# 200 A loadbreak elbow connector, 15 kV class

**Who and why**
- Utilities join underground cable to pad-mounted transformers with a right-angle plug. A lineman connects and disconnects it live with a hotstick.
- Volume: 100,000 a year. Factory cost: 18 USD or less.

**Electrical duty**
- 8.3 kV to earth, 95 kV impulse, 200 A; 10 kA for 10 cycles
- Ten openings at 200 A, then one closure on a fault, after which it is scrapped
- Outside safe to touch
- Voltage can be checked without unplugging
- Worn contact replaceable on site with hand tools

**Handling (IEEE 386)**
- Plugging and unplugging: 222 to 890 N
- Pulling point: 2,224 N for one minute
- Any cover on a test point: comes off at 36 to 218 N
- Hotstick hook: 10 mm thick

**Size and mass**
- 0.8 kg or less, at the end of a long stick
- Stands out 190 mm or less from the bushing's shoulder, to clear the door
- As supplied, hangs 230 mm or less below the bushing's axis, so the jointer can reach the neutrals
- A white mark, visible all round, tells it from our other sizes

**Must fit**
- IEEE 386 Figure 5 bushing. Working sizes from its shoulder, to be checked against the standard before tooling:
  - cuff seat 64 mm across, 11.5 mm high
  - cone 41.5 to 31 mm across over 77 mm
  - latch groove 27.2 mm across, 80.5 to 83.5 mm
  - nose 30.5 mm across, to 88 mm; then free room 24 mm across for 10 mm
  - finger contacts for a 12.7 mm pin, mouth 54 mm inside the nose; bore clear to 130 mm
- Cable: 2/0 AWG aluminium (10.6 mm), insulation 16.3 to 23 mm, jacket 24 to 31 mm, 14 AWG drain wire

**Environment**
- Outdoor cabinet: damp, dust, occasional flooding; conductor at 90 °C

**Maker**
- A cable-accessory firm with rubber and plastics moulding, extrusion, machining, presswork, welding and plating. Castings, forgings, composites and hardware come from suppliers.

The designer's answer:

## What the cabinet and the stick ask for

Three loads size the elbow. The first is 95 kV between live metal and a skin that a hand may touch. The second is 2,224 N on the pulling point. The third is 200 A through a right angle, with 10 kA for a sixth of a second. The body must also stretch, because one bore has to grip insulation from 16.3 to 23 mm.

## Three bonded layers of rubber

A rigid body would need a fitted adapter for every cable size, so the body is EPDM. The bore is 15.5 mm: 0.8 mm under the smallest cable, and stretched 48% by the largest. The insulation is a soft grade for that reason.

The earthed skin could be a cast aluminium shell. It would cover about 370 cm², so at 2.5 mm it adds 93 cm³ × (2.7 − 1.2) g/cm³ = 140 g and takes the elbow to about 0.85 kg, over the limit. It could not stretch with the cable either. The skin is therefore conductive EPDM, mostly 2.5 mm thick.

Air round the crimp and the latch would discharge if it carried voltage. A second conductive piece, the insert, grips the lug and encloses that air at line voltage. The solid insulation between insert and skin is 5.9 mm at its thinnest, beside the bushing's latch groove. The impulse stress there is 95 / (18.5 × ln(24.4/18.5)) = about 19 kV/mm at the insert. The insert's rim sees more; its field has to be worked out before release. Live mouths are rounded, and so are the skin's inner edges where barrel, leg and test collar meet.

Down the cable, the inside of the skin tapers from 42 mm to the bore between 94 and 148 mm below the bushing's axis. This stress cone runs on into a sleeve that covers the cable's screen from 166 mm.

## Holding on to the bushing

A socket of the cone's own size would not squeeze the bushing, and air left between them could flash over beside the lineman. The socket is therefore moulded 1 mm smaller across than the given cone, which stretches it 2.5% at the foot and 3.3% at the tip. A moulding error of 0.4 mm would still leave 0.6 mm. With the rubber taken at 4 MPa, and a factor of 3 for the wall's thickness, the cone is pressed at 4 × (0.5/18) / 3 = 0.037 MPa; over 8,700 mm² that is 320 N. Even dry, at a friction of 1, this and the locking ring's 290 N leave 280 N for the fingers and the cone's slope below the 890 N limit. A like error the other way raises the 320 N to 450 N and leaves 150 N. A rubber ring in the insert, 27.2 mm across, drops into the bushing's groove. Its entry flank is 3.5 mm long and its holding flank 1 mm, so it goes on more easily than it comes off. The ring stands 1.65 mm above the nose's room. That is shallow enough to strip off its mandrel at 30.5/27.2 − 1 = 12% stretch. A cuff 71 mm across closes over the seat.

## From hook to rubber

The eye lies on the bushing's axis, so a pull does not tip the elbow. The hook bears on a 3.42 mm stainless plate. Beside the hole it has 2 × 6.5 × 3.42 = 44 mm², or 50 MPa on average; bending raises this to an estimated 177 MPa against a yield of 215. The crown, where the hook bears, has still to be worked out; if it yields, the plate must be thicker.

The plate's foot alone offers 36 × 3.42 = 123 mm² end-on, which would load the rubber to 18 MPa. A 39 mm disc is therefore welded to the foot. Less its four keying holes it has 1,080 mm², and the rubber sees 2.1 MPa. A rubber cross at the eye's root takes the hotstick's thrust.

## Current round the corner

An all-copper lug would put copper on aluminium strands in a damp cabinet. An all-aluminium one would creep under the contact's shoulder. The lug is an aluminium barrel friction-welded to a copper head. The barrel has 101 mm²: 2.0 A/mm² at 200 A. At 10 kA it warms by (10,000/101)² × 0.167 × 3.6×10⁻⁵ / 0.0024 = about 25 K.

The contact is a 12.7 mm copper rod, screwed across the lug with a 3/8-16 thread. It can be replaced from the mouth, and it keeps the cable from pulling out. It runs 83 mm from the lug's flat, which puts 14 mm of copper in the fingers. A wire wrench in a cross hole turns it to at most 13.6 N·m, and the stud then carries 13.6 / (0.19 × 0.0095) = 7.5 kN, or 150 MPa on 50 mm². Annealed copper would yield, so a hard temper must be specified. At 10 kA the stud warms by (10,000/50)² × 0.167 × 2.2×10⁻⁵ / 0.00345 = about 43 K.

## Putting out the arc

As the copper leaves the fingers, the arc must burn in a narrow gap beside something that gives off gas. A 50 mm follower of melamine-filled acetal extends the rod. It reaches 118 mm into the nose, inside the 130 mm that is clear. Its core is pultruded glass-epoxy, glued and cross-pinned in the rod; a metal core would carry the live end forward.

## Checking voltage

A brass electrode faces the insert across 6 mm of rubber. Taken as flat plates, its 18 mm disc gives 8.85 × 2.9 × 0.000254 / 0.006 = 1.1 pF, which passes about 3 µA to a detector at 8.3 kV. A conductive cap earths it at other times.

Stacked behind the eye, the cap would bring the stand-out to about 200 mm. It sits beside the eye instead, 55 mm down the leg.

## Sealing the jacket within 230 mm

A separate sleeve would be one more piece to mould, pack and fit, which works against the cost aim. The seal is a boot that grows out of the skin. Straight, it would reach about 255 mm. It is stored in two 1.4 mm layers instead, and two tabs roll its lip down about 80 mm. It is moulded already folded, which saves a hand operation on 100,000 pieces but needs a tube core and two loose half shells in the tool.

The lip is 33 mm across, wider than the largest jacket, and is meant to seal when stretched 12%, to 33 × 1.12 = 37 mm. Each elbow's pack therefore holds a strip of mastic tape, to build up a 24 mm jacket by (37 − 24)/2 = 6.5 mm all round. That ring has a section of 0.785 × (37² − 24²) = 623 mm², so a tape 3 mm thick must be 208 mm long; the strip is 25 mm wide and 220 mm long. It weighs about 25 g, isn't in the model yet, and adds to the cost and to the jointer's work.

## How the pieces are made

- **Skin, insert, insulation, cap:** injected rubber. Beads and ring stay low enough to strip hot. The insulation is injected between skin and insert, because separate layers pushed together would trap air.
- **Eye plate and disc:** flat blanks from compound dies, welded, then primed for rubber.
- **Electrode:** cold headed and tapped.
- **Lug and rod:** turned from bar. The head's flat and thread follow the weld; the rod is tinned.
- **Core and follower:** sawn rod, with acetal moulded over it.
- **White band:** cut from extruded tube, with no mould of its own.
- **Bought:** a coiled stainless pin, 2.5 × 12 mm, and the mastic tape.

## Order of assembly

1. Weld and prime the eye steel; mould the skin over it.
2. Flex the insert into the skin, place the electrode, then inject and cure the insulation.
3. Trim and test, stretch on the band, press on the cap.
4. Weld and finish the lug; mould the follower, then glue and pin it into the rod.
5. On site: crimp the lug, push it up the bore, screw in the rod, wrap jacket and neutrals in mastic, roll down the boot, tie on the drain wire.

## Check against the brief

| Target | Verdict |
| --- | --- |
| 8.3 kV, 95 kV impulse | To be tested |
| 200 A; 10 kA for 10 cycles | Sections worked above; joints and contact heating to be tested |
| Ten openings, one fault closure | To be tested |
| Safe to touch | Skin earthed through either tab; to be tested |
| Voltage check | To be tested; 1.1 pF is a small signal, and if a detector misses it, the disc must grow |
| Contact replaceable | Met: a wire wrench unscrews it, and its 12.7 mm passes the insert's 13.5 mm neck |
| 222 to 890 N | To be tested; the ring alone is estimated at 210 to 290 N, so the low end relies on friction in the fingers and on the cone; if that falls short, the ring must stand higher |
| 2,224 N | To be tested, the rubber bonds above all |
| Cap 36 to 218 N | To be tested |
| 10 mm hook | Met: the plate's hole is 11 mm at its narrowest |
| 0.8 kg | Met: 0.711 kg, or about 0.74 kg with the mastic |
| 190 mm stand-out | Met: 171 mm, at the cap's eye |
| 230 mm hang | Met: 204 mm |
| White mark | Met: a 12 mm white band runs right round the leg |
| Bushing fit | To be tested: the socket is 1 mm smaller across than the working cone; check the sizes against the standard before cutting steel |
| Cable fit | The 10.6 mm conductor enters the 11.1 mm barrel. The bore is 0.8 mm under 16.3 mm; its lasting grip at 90 °C and the push-on force at 23 mm to be tested |
| Jacket 24 to 31 mm | To be tested: the 33 mm lip does not seal on a bare jacket, only where the jointer builds up neutrals and the packed mastic to about 37 mm |
| Damp, flooding, 90 °C | To be tested |
| 18 USD | Not costed, and to be priced with the mastic before release; the one-piece skin and boot, the aluminium barrel and the cut band serve it |

Three more points stay open. The insert is only 1.75 mm thick between the bushing's free room and the lug; if it tears in trials, it must be thicker. The rod engages about 9.3 mm of thread, just under one diameter; if that strips at 13.6 N·m, the lug's head must grow. The folded boot's lip must stretch 29% to leave its core; if it splits, the fold must be slimmer.

design.py (build123d, millimetres) builds the pieces and their assembly, and ends with product, the parts list, where each made piece names the folder of its shop programs. Its other words: bodies: what moves as one, the first standing still; joins: how the copies of a body hold; joints: a tree, each at 0 in the pose drawn; holds_by: the pair that keeps a setting, or hand, or load; stops: copies that meet at the end of a range; order: each copy with the way it comes from, and how far; show: about six seconds of the product at work; stands: false if it is held, hung or bolted down; mounted: what a wall, door or bench holds; comes_out: pulls right out; in_place: wound, tied or threaded where it sits; yearly: how many are made in a year; spec: the ratings, loads, sizes and flows of such a product; tools: tool points with their payload.

FILE: design.py
"""200 A loadbreak elbow, 15 kV class, with test point and jacket seal."""
from math import radians, tan

from build123d import *

# The housing's origin is where its two axes cross: the mouth is toward -X, the cable toward -Y.

# Barrel and pulling eye, along X
CUFF_R, CUFF_FACE, CUFF_BACK, CUFF_ROOT = 35.5, -119, -107, -102
BARREL_R, WAIST_X, WAIST_R, TAIL_X, TAIL_R, BACK_X = 27.75, -26, 27, 18, 22, 28
CROSS_TOP, CROSS_WIDE, RIB_LONG = 32, 16, 45  # the cross on which the hotstick bears
EYE_X, EYE_R, EYE_ROOT_R, EYE_THICK, EYE_HOLE, EYE_SINK = 39.5, 14, 16, 10, 12, 18
PORT_X, PORT_LEAN, PORT_R, PORT_HIGH, PORT_HEAD_R, PORT_HEAD = -8, 25, 8.5, 39.5, 12, 3
WALL, BACK_WALL, CUFF_LAP, CROTCH_R, LAND_D = 2.5, 6, 2, 3, 14
SPRUE_X, SPRUE_R, SPRUE_TOP = 7, 1.5, CUFF_R  # the insulation is injected through a cored hole in the port, and trimmed inside it

# Socket for the IEEE 386 Figure 5 bushing; its sizes are estimates, to be held against the standard
SHOULDER, CUFF_BORE_R = CUFF_FACE + 11.5, 32
SQUEEZE = 0.5  # the socket is this much smaller than the bushing's cone, all round
TAPER_FOOT_R, TAPER_TIP_R, TAPER_TIP = 20.75 - SQUEEZE, 15.5 - SQUEEZE, SHOULDER + 77
RING_R, RING_LEAD, RING_LAND, RING_BACK = 13.6, 3.5, 3, 1
RING_END, NOSE_R, NOSE_END = TAPER_TIP + RING_LEAD + RING_LAND, 15.25, SHOULDER + 88  # the bead on the bushing's nose lies behind the ring
SNUFFER_R, SNUFFER_END, PASSAGE_R, PASSAGE_END, POCKET_R, POCKET_END = 12, NOSE_END + 10, 6.75, -2.5, 5.2, 12.8

# Cable leg, measured down from the bushing's axis
LEG_R, BAND_TOP, BAND_END, BAND_THICK, BEAD_WIDE, BEAD_HIGH = 23.5, 79.5, 91.5, 1.3, 2.5, 0.8
CONE_TOP, CONE_END, CONE_END_R, TAB_TOP = BAND_END + BEAD_WIDE, 131, 14.7, BAND_END + BEAD_WIDE / 2
TAB_OUT, TAB_THICK, TAB_HOLE, TAB_HOLES, TAB_EDGE = 24.2, 5, 3, 40.5, 3.3  # earthing tabs for a 14 AWG drain wire
BAND_GRIP = 0.5  # stretch
BORE_TOP, BORE_R, THROAT = -9.5, 7.75, 148  # for cable insulation of 16.3 to 23.0
SCREEN_EDGE, SCREEN_R, SCREEN_LEAD = 166, 8.4, 2  # the cable's screen ends 175 from the lug's tip
SLEEVE_TOP, SLEEVE_R, FLARE, MOUTH, MOUTH_R, MOUTH_WALL = 146, 11, 182, 189, 10.5, 1.4  # sleeve and bell mouth

FOLD_TOP, FOLD_R, FOLD_LONG, BOOT_NECK, BOOT_NECK_R, BOOT_R, BOOT_END = CONE_END + 0.5, 22.7, 4.5, 141, 19.7, 19, 177
LIP_HIGH, LIP_BACK = 1.2, 2.5
PULL_WIDE, PULL_NOSE, PULL_TIP, PULL_ROOT_R, PULL_EDGE = 29, 18, 204, 4, 1  # the pull tabs: two tongues that start at the lip
PULL_CROWN, PULL_BEND, PULL_TIP_R = 193, 50, 14  # the dome that they lie on
LAYER, LAYER_GAP, BOOT_ROOT, PULL_THICK = 1.4, 2.5, 170, 2  # the inner layer and the room under it
SEAL_R = 16.5  # the lip's bead, stretched 12% or more on the mastic round jackets of 24 to 31 and their neutrals

# Insert
CUP_RIM, CUP_END, CUP_R, DOME_START, DOME_R, DOME_END, CAGE_R, CAGE_END = -47, -24.5, 18.5, -7, 14, 15, 12, 90
CUP_NOSE, CAGE_NOSE = 1.4, 2.8

# Test point, measured out from the cable's axis
TEST_Y, COLLAR_R, COLLAR_TOP = -55, 17.25, 26.5
CAP_R, CAP_TOP, CAP_EYE_X, CAP_EYE_R, CAP_EYE_HOLE, CAP_EYE_THICK = 17.5, 42.5, 50.5, 13, 12, 6
DIMPLE_X, DIMPLE_R, DIMPLE_DEEP = 37, 1.25, 0.8
NECK_R, NECK_TOP, GROOVE_X, GROOVE_WIDE, GROOVE_DEEP = 15.5, 34, 30, 4, 1.5
BOSS_R, BOSS_TOP, CAP_GRIP, PAD_R, PAD_PRESS = 12.5, 34.5, 0.5, 5, 0.7
CAP_RIBS, CAP_RIB = 10, 2.5  # they keep the roof from dishing as the cap is pushed on by its eye
ELECTRODE_X, ELECTRODE_LONG, STEM_R, DISC_R, DISC_THICK = 18, 17.5, 4, 9, 2.5  # 1.1 pF to the insert
HOLD_D, HOLD_DEEP, HOLD_DRILL, HOLD_DRILLED = 4, 9, 3.3, 12  # M4, by which the electrode is screwed to a pin of the mould

# Eye plate, and the anchor disc that spreads its pull over the whole tail
PLATE_THICK, PLATE_R, PLATE_FLAT, FOOT_R, FOOT_HIGH = 3.42, 12.5, 5, 18, 4
ANCHOR_X, ANCHOR_R, ANCHOR_HOLE, ANCHOR_HOLES = 23.3, 19.5, 6, 16
PLATE_ROOT = ANCHOR_X + PLATE_THICK - EYE_X

# Lug for a 2/0 AWG conductor
LUG_D, HEAD_LONG, HEAD_TIP, HEAD_CHAMFER, FLAT_X, FLAT_LONG = 15.875, 26, 9, 2, -4.7, 18
CRIMP_LONG, CRIMP_BORE, CRIMP_DEEP, CRIMP_MOUTH = 54, 11.1, 46, 0.6
THREAD_D, PITCH, RUN_OUT = 9.525, 25.4 / 16, 2.4  # 3/8-16 UNC
COUNTERBORE_D, COUNTERBORE_DEEP = 9.7, 2.6  # takes the thread's run-out

# Probe for the IEEE 386 Figure 5 bushing's finger contacts; its lengths are estimates
PROBE_D, ROD_LONG, ROD_CHAMFER, WRENCH_HOLE, WRENCH_BACK = 12.7, 83, 0.2, 3.3, 25
STUD_LONG, PILOT_D, PILOT_LONG, PILOT_CHAMFER = 16.5, 7.4, 3, 1
CORE_D, CORE_SEAT, CORE_OUT, SEAT_D, SEAT_DEEP = 6.35, 20, 46, 6.5, 20.5
PIN_D, PIN_LONG, PIN_WALL, PIN_BACK = 2.5, 12, 0.5, 13.5  # ISO 8750 coiled pin, sunk clear of the bushing's fingers
KEY_D, KEY_AT = 3, 20
FOLLOWER_D, FOLLOWER_LONG, FOLLOWER_NOSE, FOLLOWER_TIP_D = 12.6, 50, 7, 9  # packed loose; once fitted it stands out of the cuff

# Each plane's x direction is an axis of revolution.
LEG = Plane((0, 0, 0), x_dir=(0, -1, 0), z_dir=(0, 0, 1))
TEST = Plane(Pos(0, TEST_Y, 0))
PORT = Plane(Location((PORT_X, 0, 0), (0, 0, 90 - PORT_LEAN)))
SPRUE = Plane(Location((SPRUE_X, 0, 0), (0, 0, 90)))
UPRIGHT = Plane.ZX
REACH = 250  # the rooms that cores form run out this far
ELECTRODE_PLACE = Location((ELECTRODE_X, TEST_Y, 0), (0, 90, 0))
PLATE_PLACE, ANCHOR_PLACE = Pos(EYE_X, 0, 0), Location((ANCHOR_X, 0, 0), (0, 90, 0))
STANDING = (Align.CENTER, Align.CENTER, Align.MIN)


def revolved(*outline, about=Plane.XY):
    """A round solid from points (along, radius) or (along, radius, corner radius), closed on its axis."""
    points = [(outline[0][0], 0), *outline, (outline[-1][0], 0)]
    with BuildPart() as body:
        with BuildSketch(about) as section:
            Polygon(*dict.fromkeys(p[:2] for p in points), align=None)
            for along, radius, corner in (p for p in points if len(p) == 3):
                fillet(section.vertices().sort_by_distance((along, radius, 0))[0], corner)
        revolve(axis=Axis(about.origin, about.x_dir))
    return body.part


def drill_point(d):
    """The depth of a 140 degree drill's point."""
    return d / 2 * tan(radians(20))


def socket_room():
    return revolved(
        (-REACH, CUFF_BORE_R + 1), (CUFF_FACE, CUFF_BORE_R + 1), (CUFF_FACE + 2, CUFF_BORE_R),  # lead-in
        (SHOULDER, CUFF_BORE_R, 2), (SHOULDER, TAPER_FOOT_R, 2), (TAPER_TIP, TAPER_TIP_R),
        (TAPER_TIP + RING_LEAD, RING_R, 1), (RING_END, RING_R, 1), (RING_END + RING_BACK, NOSE_R),  # locking ring, steep where it holds
        (NOSE_END, NOSE_R, 2), (NOSE_END, SNUFFER_R, 1), (SNUFFER_END, SNUFFER_R, 1), (SNUFFER_END, PASSAGE_R, 1),
        (PASSAGE_END, PASSAGE_R), (PASSAGE_END, POCKET_R), (POCKET_END, POCKET_R, 1))


def cable_room():
    """The bore grips the cable's bare insulation down to the screen's edge, then the screen, and ends in a bell."""
    return revolved((BORE_TOP, BORE_R, 3), (SCREEN_EDGE, BORE_R), (SCREEN_EDGE + SCREEN_LEAD, SCREEN_R),
                    (FLARE, SCREEN_R, 10), (MOUTH, MOUTH_R), (REACH, MOUTH_R), about=LEG)


def sprue():
    return revolved((DOME_R, SPRUE_R), (REACH, SPRUE_R), about=SPRUE)


def groove(r):
    """The groove in the collar's neck, and the cap's bead that snaps into it."""
    return (GROOVE_X - GROOVE_WIDE / 2, r), (GROOVE_X, r - GROOVE_DEEP, 1.5), (GROOVE_X + GROOVE_WIDE / 2, r)


def make_eye_plate():
    """The flat in its hole keeps it from turning on the mould's pin."""
    foot = PLATE_ROOT + FOOT_HIGH
    with BuildPart() as plate:
        with BuildSketch() as outline:
            with BuildLine():
                side = Polyline((PLATE_ROOT, 0), (PLATE_ROOT, FOOT_R), (foot, FOOT_R), (foot, PLATE_R), (0, PLATE_R))
                mirror(side, Plane.XZ)
                ThreePointArc((0, -PLATE_R), (PLATE_R, 0), (0, PLATE_R))
            make_face()
            fillet(outline.vertices().group_by(Axis.X)[1], 2)
            with BuildSketch(mode=Mode.SUBTRACT):
                Circle(EYE_HOLE / 2)
                split(bisect_by=Plane.YZ.offset(-PLATE_FLAT))
        extrude(amount=PLATE_THICK / 2, both=True)
    return plate.part


def make_anchor():
    """The shield's rubber keys through its holes."""
    with BuildPart() as anchor:
        Cylinder(ANCHOR_R, PLATE_THICK, align=STANDING)
        with GridLocations(ANCHOR_HOLES, ANCHOR_HOLES, 2, 2):
            Hole(ANCHOR_HOLE / 2)
    return anchor.part


def eye_steel():
    return [PLATE_PLACE * make_eye_plate(), ANCHOR_PLACE * make_anchor()]


def bead(top):
    """One on each side keeps the band in its place."""
    return (top, LEG_R), (top + BEAD_WIDE / 2, LEG_R + BEAD_HIGH, 1), (top + BEAD_WIDE, LEG_R)


def shield_body():
    with BuildPart() as body:
        add(revolved((CUFF_ROOT - CUFF_LAP, BARREL_R), (WAIST_X, WAIST_R), (TAIL_X, TAIL_R), (CROSS_TOP, TAIL_R, 1)))
        add(revolved((0, LEG_R), *bead(BAND_TOP - BEAD_WIDE), *bead(BAND_END), (CONE_END, CONE_END_R),
                     (SLEEVE_TOP, SLEEVE_R), (FLARE + 1, SLEEVE_R, 8), (MOUTH, MOUTH_R + MOUTH_WALL, 0.5), about=LEG))
        fillet(body.edges(Select.NEW).filter_by(GeomType.BSPLINE), 1.5)
        with BuildSketch(LEG) as tabs:  # earthing tabs
            with Locations((TAB_TOP, 0)):
                Rectangle(CONE_END - TAB_TOP, 2 * TAB_OUT, align=(Align.MIN, Align.CENTER))
            fillet(tabs.vertices().group_by(Axis.X)[-1], 3)
            with Locations((CONE_END - TAB_EDGE, 0)), GridLocations(1, TAB_HOLES, 1, 2):
                Circle(TAB_HOLE / 2, mode=Mode.SUBTRACT)
        extrude(amount=TAB_THICK / 2, both=True)
        add(revolved((0, COLLAR_R), (COLLAR_TOP, COLLAR_R, 0.6), (COLLAR_TOP, NECK_R), *groove(NECK_R), (NECK_TOP, NECK_R, 1.5), about=TEST))
        add(revolved((0, PORT_R), (PORT_HIGH - PORT_HEAD, PORT_R, 1), (PORT_HIGH - PORT_HEAD, PORT_HEAD_R, 0.6),
                     (PORT_HIGH, PORT_HEAD_R, 2), about=PORT))
        with BuildSketch(Plane.YZ.offset(BACK_X)):  # four notches leave the cross
            with GridLocations(CROSS_WIDE + TAIL_R, EYE_THICK + TAIL_R, 2, 2):
                Rectangle(TAIL_R, TAIL_R)
        extrude(amount=CROSS_TOP - BACK_X, mode=Mode.SUBTRACT)
        with BuildSketch():  # rib under the eye
            with Locations(((BACK_X + CROSS_TOP) / 2, 0)):
                RectangleRounded(CROSS_TOP - BACK_X, RIB_LONG, 1.2)
        extrude(amount=EYE_THICK / 2, both=True)
        with BuildPart() as eye:
            with BuildSketch() as outline:
                Polygon((BACK_X, -EYE_ROOT_R), (EYE_X + EYE_R, 1 - EYE_R), (EYE_X + EYE_R, EYE_R - 1), (BACK_X, EYE_ROOT_R), align=None)
                fillet(outline.vertices().group_by(Axis.X)[-1], PLATE_R)
            extrude(amount=EYE_THICK / 2, both=True)
            fillet([e for e in eye.edges() if abs(e.center().Z) > 1 and e.center().X > CROSS_TOP], 1.2)
        with Locations(PLATE_PLACE):  # the hole is sunk from both sides to a land, where the mould clamps the plate
            add(revolved((-TAIL_R, EYE_SINK / 2), (-EYE_THICK / 2, EYE_SINK / 2), (-PLATE_THICK / 2, LAND_D / 2),
                         (PLATE_THICK / 2, LAND_D / 2), (EYE_THICK / 2, EYE_SINK / 2), (TAIL_R, EYE_SINK / 2),
                         about=UPRIGHT), mode=Mode.SUBTRACT)
    return body.part


def shield_rooms():
    """Barrel, leg and test collar. The leg's stress cone runs out on to the cable's insulation."""
    mouth, tail = BARREL_R - WALL, TAIL_R - WALL + 0.5
    return (revolved((-REACH, mouth), (CUFF_ROOT - CUFF_LAP, mouth), (WAIST_X, WAIST_R - WALL), (TAIL_X - WALL, tail), (BACK_X - BACK_WALL, tail, 4)),
            revolved((0, LEG_R - WALL), (CONE_TOP, LEG_R - WALL), (THROAT, BORE_R), about=LEG),
            revolved((0, BOSS_R), (REACH, BOSS_R), about=TEST))


def shield_room():
    """The edges where the rooms meet face the live insert, and are rounded."""
    barrel, *others = shield_rooms()
    with BuildPart() as room:
        add(barrel)
        for other in others:
            add(other)
            fillet(room.edges(Select.NEW).filter_by(GeomType.BSPLINE), CROTCH_R)
    return room.part


def boot_body():
    lip = BOOT_END - LIP_BACK
    with BuildPart() as body:
        add(revolved((FOLD_TOP, FOLD_R, 2.5), (FOLD_TOP + FOLD_LONG, FOLD_R, 4), (BOOT_NECK, BOOT_NECK_R, 8), (lip - LIP_BACK - 1, BOOT_R, 6),
                     (lip, BOOT_R + LIP_HIGH, 3), (BOOT_END + 1, BOOT_R, 6), (PULL_CROWN, BOOT_R + 0.5, PULL_BEND),
                     (PULL_TIP + 1, PULL_TIP_R), about=LEG))
        with BuildSketch(LEG) as outline:  # leaves two pull tabs of the dome below the lip
            with Locations((BOOT_END, 0)):
                Rectangle(BOOT_END, 3 * FOLD_R, align=(Align.MAX, Align.CENTER))
                Rectangle(PULL_TIP - PULL_NOSE - BOOT_END, PULL_WIDE, align=(Align.MIN, Align.CENTER))
            with Locations((PULL_TIP - PULL_NOSE, 0)):
                Ellipse(PULL_NOSE, PULL_WIDE / 2)
            fillet(outline.vertices().sort_by_distance((BOOT_END, 0, 0))[:2], PULL_ROOT_R)
        extrude(amount=2 * FOLD_R, both=True, mode=Mode.INTERSECT)
        fillet(body.edges(Select.NEW), PULL_EDGE)
    return body.part


def boot_rooms():
    """Under the inner layer, which runs back from its root on the sleeve; and between the layers, from the hollow fold to the pull tabs."""
    low, high, turn = SLEEVE_R + LAYER_GAP, CONE_END_R + LAYER_GAP, FOLD_TOP + LAYER
    lip, bore, dome = BOOT_END - LIP_BACK, BOOT_R - LAYER, BOOT_R - PULL_THICK
    under = revolved((CONE_END, high + 3), (FOLD_TOP, high + 3), (FOLD_TOP, high, 2.6), (SLEEVE_TOP, low, 20), (BOOT_ROOT, low, 1.2), about=LEG)
    with BuildPart() as between:
        add(revolved((turn, FOLD_R - LAYER, 1.2), (FOLD_TOP + FOLD_LONG - 0.4, FOLD_R - LAYER, 2.6), (BOOT_NECK - 0.4, BOOT_NECK_R - LAYER, 9),
                     (lip - LIP_BACK, bore, 1), (lip, SEAL_R - 0.1, 2), (BOOT_END + 1, dome, 3),
                     (PULL_CROWN - 0.4, dome + 0.5, PULL_BEND - PULL_THICK), (PULL_TIP + 1, PULL_TIP_R - PULL_THICK - 0.2), about=LEG))
        add(revolved((CONE_END, high + LAYER + 2), (turn, high + LAYER + 2), (turn, high + LAYER - 0.3, 1.2), (SLEEVE_TOP, low + LAYER, 18),
                     (BOOT_ROOT + LAYER, low + LAYER, 2.6), about=LEG), mode=Mode.SUBTRACT)
    return under, between.part


def boot():
    """Its tabs roll it down over the end of the cable's jacket."""
    with BuildPart() as layers:
        add(boot_body())
        add(boot_rooms(), mode=Mode.SUBTRACT)
    return layers.part


def make_shield():
    """One conductive skin from the cuff to the boot's pull tabs. Its origin is the middle of the eye, toward which it shrinks."""
    with BuildPart() as shield, Locations(PLATE_PLACE.inverse()):
        add([shield_body(), boot()])
        add([shield_room(), cable_room(), sprue(), *eye_steel()], mode=Mode.SUBTRACT)
    return shield.part


def insert_body():
    with BuildPart() as body:
        add(revolved((CUP_RIM, CUP_R, CUP_NOSE), (CUP_END, CUP_R, 10), (DOME_START, DOME_R, 10), (DOME_END, DOME_R, 8)))
        add(revolved((0, CAGE_R), (CAGE_END, CAGE_R, CAGE_NOSE), about=LEG))
    return body.part


def make_insert():
    """It grips the lug, so that the air round crimp and locking ring lies inside a live cage."""
    with BuildPart() as insert:
        add(insert_body())
        add([socket_room(), cable_room()], mode=Mode.SUBTRACT)
        for axis, r in ((Axis.X, 0.5), (Axis.Y, 1.2)):  # the mouths are live edges
            fillet(insert.faces().sort_by(axis)[0].inner_wires()[0].edges(), r)
    return insert.part


def electrode_body():
    return revolved((0, DISC_R, 1), (DISC_THICK, DISC_R, 1), (DISC_THICK, STEM_R, 0.8), (ELECTRODE_LONG, STEM_R, 0.5), about=UPRIGHT)


def make_electrode():
    floor, r = ELECTRODE_LONG - HOLD_DRILLED, HOLD_DRILL / 2
    with BuildPart() as electrode:
        add(electrode_body())
        add(revolved((floor - drill_point(HOLD_DRILL), 0), (floor, r), (ELECTRODE_LONG, r), about=UPRIGHT), mode=Mode.SUBTRACT)
        with Locations((0, 0, ELECTRODE_LONG)):
            Hole(HOLD_D / 2, HOLD_DEEP)
    return electrode.part


def cuff_body():
    return revolved((CUFF_FACE, CUFF_R, 1), (CUFF_BACK, CUFF_R, 1), (CUFF_ROOT, BARREL_R + 0.3))


def boss_body():
    return revolved((0, BOSS_R), (BOSS_TOP, BOSS_R, 1), about=TEST)


def make_insulation():
    with BuildPart() as insulation:
        add([shield_room(), sprue()])
        for end in (Plane.YZ.offset(CUFF_ROOT), Plane.ZY.offset(-COLLAR_TOP), Plane.XZ.offset(-SPRUE_TOP)):
            split(bisect_by=end)
        add([cuff_body(), boss_body()])
        add(PLATE_PLACE * make_shield(), mode=Mode.SUBTRACT)
        add([make_insert(), socket_room(), cable_room(), ELECTRODE_PLACE * electrode_body()], mode=Mode.SUBTRACT)
    return insulation.part


def cap_body():
    with BuildPart() as body:
        with BuildSketch():
            with Locations((CAP_EYE_X, 0)):
                Circle(CAP_EYE_R)
                Rectangle(CAP_EYE_R, 2 * CAP_EYE_R, align=(Align.MAX, Align.CENTER))
                Circle(CAP_EYE_HOLE / 2, mode=Mode.SUBTRACT)
        extrude(amount=CAP_EYE_THICK / 2, both=True)
        fillet([e for e in body.edges() if abs(e.center().Z) > 1 and e.center().X > CAP_TOP], 1)
        add(revolved((COLLAR_TOP, CAP_R, 0.6), (CAP_TOP, CAP_R, 3)))
        with Locations((DIMPLE_X, 0, CAP_R)):  # blind, so that the cap stays watertight
            Hole(DIMPLE_R, DIMPLE_DEEP)
    return body.part


def cap_room():
    """The bore is stretched over the shield's neck and a pad presses on the electrode, which is so earthed."""
    bore, roof, top = NECK_R - CAP_GRIP, CAP_TOP - WALL, ELECTRODE_X + ELECTRODE_LONG
    with BuildPart() as room:
        add(revolved((0, bore), *groove(bore), (roof, bore, 1), (roof, PAD_R + 1), (top, PAD_R + 1), (top - PAD_PRESS, PAD_R)))
        with BuildSketch(Plane.YZ.offset(top)), PolarLocations(bore, CAP_RIBS):
            Rectangle(bore, CAP_RIB, align=(Align.MAX, Align.CENTER))
        extrude(amount=roof - top, mode=Mode.SUBTRACT)
    return room.part


def make_cap():
    with BuildPart() as cap:
        add(cap_body())
        add(cap_room(), mode=Mode.SUBTRACT)
    return cap.part


def make_band():
    with BuildPart() as band:
        with BuildSketch():
            Circle(LEG_R + BAND_THICK)
            Circle(LEG_R - BAND_GRIP, mode=Mode.SUBTRACT)
        extrude(amount=BAND_END - BAND_TOP)
    return band.part


def make_lug_head():
    with BuildPart() as head:
        Cylinder(LUG_D / 2, HEAD_LONG, align=STANDING)
        chamfer(head.edges().sort_by(Axis.Z)[-1], HEAD_CHAMFER)
        with BuildSketch(Plane.XY.offset(HEAD_LONG)):
            with Locations((FLAT_X, 0)):
                Rectangle(LUG_D, LUG_D, align=(Align.MAX, Align.CENTER))
        extrude(amount=-FLAT_LONG, mode=Mode.SUBTRACT)
        with Locations(Location((FLAT_X, 0, HEAD_LONG - HEAD_TIP), (0, -90, 0))):
            CounterBoreHole(THREAD_D / 2, COUNTERBORE_D / 2, COUNTERBORE_DEEP)
    return head.part


def make_lug_barrel():
    floor, r = CRIMP_LONG - CRIMP_DEEP, CRIMP_BORE / 2
    with BuildPart() as barrel:
        Cylinder(LUG_D / 2, CRIMP_LONG, align=STANDING)
        add(revolved((floor - drill_point(CRIMP_BORE), 0), (floor, r), (CRIMP_LONG - CRIMP_MOUTH, r), (CRIMP_LONG, r + CRIMP_MOUTH),
                     about=UPRIGHT), mode=Mode.SUBTRACT)
    return barrel.part


def stud_outline():
    """From the rod's shoulder at 0 to the tip of the pilot, which starts the thread straight."""
    thread_end, flank = STUD_LONG - PILOT_LONG, (THREAD_D - PILOT_D) / 2
    return ((0, THREAD_D / 2), (thread_end - flank, THREAD_D / 2), (thread_end, PILOT_D / 2),
            (STUD_LONG - PILOT_CHAMFER, PILOT_D / 2), (STUD_LONG, PILOT_D / 2 - PILOT_CHAMFER))


def make_probe_rod():
    floor = SEAT_DEEP - ROD_LONG
    with BuildPart() as rod:
        add(revolved((-ROD_LONG, PROBE_D / 2), (0, PROBE_D / 2), *stud_outline(), about=UPRIGHT))
        chamfer(rod.edges().sort_by(Axis.Z)[0], ROD_CHAMFER)
        add(revolved((-ROD_LONG, SEAT_D / 2), (floor, SEAT_D / 2), (floor + drill_point(SEAT_D), 0), about=UPRIGHT), mode=Mode.SUBTRACT)
        for d, back in ((PIN_D, PIN_BACK), (WRENCH_HOLE, WRENCH_BACK)):
            with Locations(Location((PROBE_D, 0, back - ROD_LONG), (0, 90, 0))):
                Hole(d / 2)
    return rod.part


def core_blank():
    return revolved((-CORE_OUT, CORE_D / 2), (CORE_SEAT, CORE_D / 2))


def make_core():
    with BuildPart() as core:
        add(core_blank())
        for d, x in ((PIN_D, PIN_BACK), (KEY_D, -KEY_AT)):
            with Locations((x, 0, CORE_D)):
                Hole(d / 2)
    return core.part


def follower_body(d=FOLLOWER_D):
    return revolved((-FOLLOWER_LONG, FOLLOWER_TIP_D / 2, 2), (FOLLOWER_NOSE - FOLLOWER_LONG, d / 2, 5), (0, d / 2))


def make_follower():
    """It gives off the gas that puts out the arc, and is keyed through the core."""
    with BuildPart() as follower:
        add(follower_body())
        add(make_core(), mode=Mode.SUBTRACT)
    return follower.part


def make_pin():
    with BuildPart() as pin:
        Cylinder(PIN_D / 2, PIN_LONG, align=STANDING)
        Hole(PIN_D / 2 - PIN_WALL)
    return pin.part


HOUSING = Pos(0, 0, CUFF_R)
WELD = HOUSING * Pos(0, HEAD_TIP - HEAD_LONG, 0)
ROD_END = HOUSING * Pos(FLAT_X - ROD_LONG, 0, 0)

if __name__ == "__main__":
    assembly = Compound(children=[
        HOUSING * PLATE_PLACE * make_shield(),  # Shield-1
        HOUSING * PLATE_PLACE * make_eye_plate(),  # Eye plate-1
        HOUSING * ANCHOR_PLACE * make_anchor(),  # Eye anchor-1
        HOUSING * make_insert(),  # Insert-1
        HOUSING * ELECTRODE_PLACE * make_electrode(),  # Test electrode-1
        HOUSING * make_insulation(),  # Insulation-1
        HOUSING * Pos(0, TEST_Y, 0) * make_cap(),  # Test cap-1
        HOUSING * Location((0, -BAND_TOP, 0), (90, 0, 0)) * make_band(),  # Band-1
        WELD * Rot(-90, 0, 0) * make_lug_head(),  # Lug head-1
        WELD * Rot(90, 0, 0) * make_lug_barrel(),  # Lug barrel-1
        HOUSING * Location((FLAT_X, 0, 0), (0, 90, 0)) * make_probe_rod(),  # Probe rod-1
        ROD_END * make_core(),  # Follower core-1
        ROD_END * make_follower(),  # Arc follower-1
        ROD_END * Pos(PIN_BACK, 0, -PIN_LONG / 2) * make_pin(),  # Cross pin-1
    ])

CONDUCTIVE = {"material": "rubber EPDM", "finish": "#141417 plastic"}  # carbon-filled conductive EPDM
PRIMED = {"material": "stainless steel 304", "finish": "black paint"}  # rubber-bonding primer
TAPPED_Z, UNSCREWED = HEAD_LONG - HEAD_TIP, round(360 * STUD_LONG / PITCH)
product = {
    "name": "200 A loadbreak elbow, 15 kV class",
    "yearly": 100000,
    "pieces": {
        "Shield": {"folder": "shield", **CONDUCTIVE},
        "Insert": {"folder": "insert", **CONDUCTIVE},
        "Test cap": {"folder": "cap", **CONDUCTIVE},
        "Insulation": {"folder": "insulation", "material": "rubber EPDM", "finish": "#403c44 plastic"},  # 50 Shore A, so that it stretches over the largest cable
        "Band": {"folder": "band", "material": "rubber EPDM", "finish": "#f3efe6 plastic"},
        "Eye plate": {"folder": "eye_plate", **PRIMED},
        "Eye anchor": {"folder": "eye_anchor", **PRIMED},
        "Test electrode": {"folder": "electrode", "material": "brass C260", "finish": "brass", "threads": [
            {"male": False, "d": HOLD_D, "pitch": 0.7, "from": [0, 0, ELECTRODE_LONG], "to": [0, 0, ELECTRODE_LONG - HOLD_DEEP]}]},
        "Lug head": {"folder": "lug_head", "material": "copper", "finish": "copper", "threads": [
            {"male": False, "d": THREAD_D, "pitch": PITCH, "from": [FLAT_X + COUNTERBORE_DEEP, 0, TAPPED_Z], "to": [LUG_D / 2, 0, TAPPED_Z]}]},
        "Lug barrel": {"folder": "lug_barrel", "material": "aluminium 1350", "finish": "aluminium"},
        "Probe rod": {"folder": "probe_rod", "material": "copper", "finish": "tin", "threads": [
            {"male": True, "d": THREAD_D, "pitch": PITCH, "from": [0, 0, RUN_OUT], "to": [0, 0, STUD_LONG - PILOT_LONG]}]},
        "Follower core": {"folder": "core", "material": "pultruded GRP", "finish": "#c9cfa8 plastic"},
        "Arc follower": {"folder": "follower", "material": "acetal (POM)", "finish": "white plastic"},  # melamine-filled
        "Cross pin": {"bought": "coiled spring pin ISO 8750 2.5 x 12, A2", "material": "stainless steel 304", "finish": "stainless steel", "grams": 0.3},
    },
    "bodies": {"housing": ["Shield-1"], "cap": ["Test cap-1"],
               "probe": ["Probe rod-1", "Follower core-1", "Arc follower-1", "Cross pin-1"]},
    "joins": [
        ["Eye plate-1", "Eye anchor-1", "weld"],  # a fillet along each side of the plate's foot
        *[["Shield-1", part, "overmould"] for part in ("Eye plate-1", "Eye anchor-1")],
        *[["Insulation-1", part, "overmould"] for part in ("Shield-1", "Insert-1", "Test electrode-1")],
        ["Band-1", "Shield-1", "press"],  # stretched on between two beads
        ["Lug head-1", "Lug barrel-1", "weld"],  # rotary friction weld
        ["Arc follower-1", "Follower core-1", "overmould"],
        ["Follower core-1", "Probe rod-1", "glue"],  # epoxy fills the seat
        ["Cross pin-1", "Probe rod-1", "press"],  # 2.7 across when free, drawn as fitted
    ],
    "joints": [
        # The cap can also be twisted on its neck, against friction
        {"name": "cap", "type": "slide", "on": "housing", "moves": "cap", "at": [COLLAR_TOP, TEST_Y, CUFF_R], "axis": [1, 0, 0],
         "range": [0, 40], "comes_out": True, "holds_by": ["Test cap-1", "Shield-1"]},
        # The thread lets go after some seven turns, and the rest is a straight pull
        {"name": "probe", "type": "screw", "on": "housing", "moves": "probe", "at": [0, 0, CUFF_R], "axis": [-1, 0, 0],
         "pitch": PITCH, "range": [0, UNSCREWED], "comes_out": True},
    ],
    "stops": [{"joint": "cap", "at": 0, "between": ["Test cap-1", "Shield-1"]},
              {"joint": "probe", "at": 0, "between": ["Probe rod-1", "Lug head-1"]}],
    "order": [
        {"group": "lug", "steps": [{"put": ["Lug head-1"]}, {"put": ["Lug barrel-1"], "from": [0, -1, 0], "travel": 20}]},
        {"group": "follower", "steps": [{"put": ["Follower core-1"]},
                                        {"put": ["Arc follower-1"], "from": [-1, 0, 0], "travel": 40}]},  # moulded on the core
        {"group": "probe", "steps": [{"put": ["Probe rod-1"]}, {"put": ["@follower"], "from": [-1, 0, 0], "travel": 25},
                                     {"put": ["Cross pin-1"], "from": [0, 0, 1], "travel": 20}]},
        {"put": ["Eye anchor-1"]},
        {"put": ["Eye plate-1"], "from": [1, 0, 0], "travel": 10},
        {"put": ["Shield-1"], "from": [-1, 0, 0], "travel": 60},  # moulded over plate and anchor
        {"put": ["Insert-1"], "from": [-1, 0, 0], "travel": 130},  # flexed round the corner
        {"put": ["Test electrode-1"], "from": [1, 0, 0], "travel": 20},
        {"put": ["Insulation-1"], "in_place": "poured"},  # injected and cured
        {"put": ["Band-1"], "from": [0, -1, 0], "travel": 130},
        {"put": ["Test cap-1"], "from": [1, 0, 0], "travel": 20},
        {"put": ["@lug"], "from": [0, -1, 0], "travel": 220},
        {"put": ["@probe"], "from": [-1, 0, 0], "travel": 140},  # in the field, like the lug; tightened to 11.3 to 13.6 N m
    ],
    "show": [{"move": {"probe": UNSCREWED}, "seconds": 1.5}, {"move": {"probe": 0}, "seconds": 1.5},
             {"move": {"cap": 40}, "seconds": 1.5}, {"move": {"cap": 0}, "seconds": 1.5}],
    "stands": False, "mounted": ["Insulation-1"],  # it hangs on a bushing by its socket and locking ring
    "spec": {
        "volts": 14400, "amps": 200, "hz": 60, "ka": 10, "bil_kv": 95, "watts_lost": 2, "grams": 711,  # 8.3 kV to earth; 10 kA for 10 cycles
        "mates": [["Insulation-1", "IEEE 386 Figure 5 loadbreak interface"], ["Probe rod-1", "IEEE 386 probe 12.7"],
                  ["Insulation-1", "cable insulation 16.3 to 23.0"], ["Lug barrel-1", "2/0 AWG conductor"],
                  ["Eye plate-1", "hotstick hook"], ["Shield-1", "14 AWG drain wire"],
                  ["Shield-1", "cable jacket 24 to 31, under neutrals and mastic"]],
        "swap": {"pull": [1, 0, 0], "grip": "Eye plate-1", "release": "the locking ring stretches", "live": True, "tools": True},
        "loads": [{"on": "Eye plate-1", "newtons": 2224, "way": [1, 0, 0], "at": [EYE_X + EYE_HOLE / 2, 0, CUFF_R]}],
    },
}
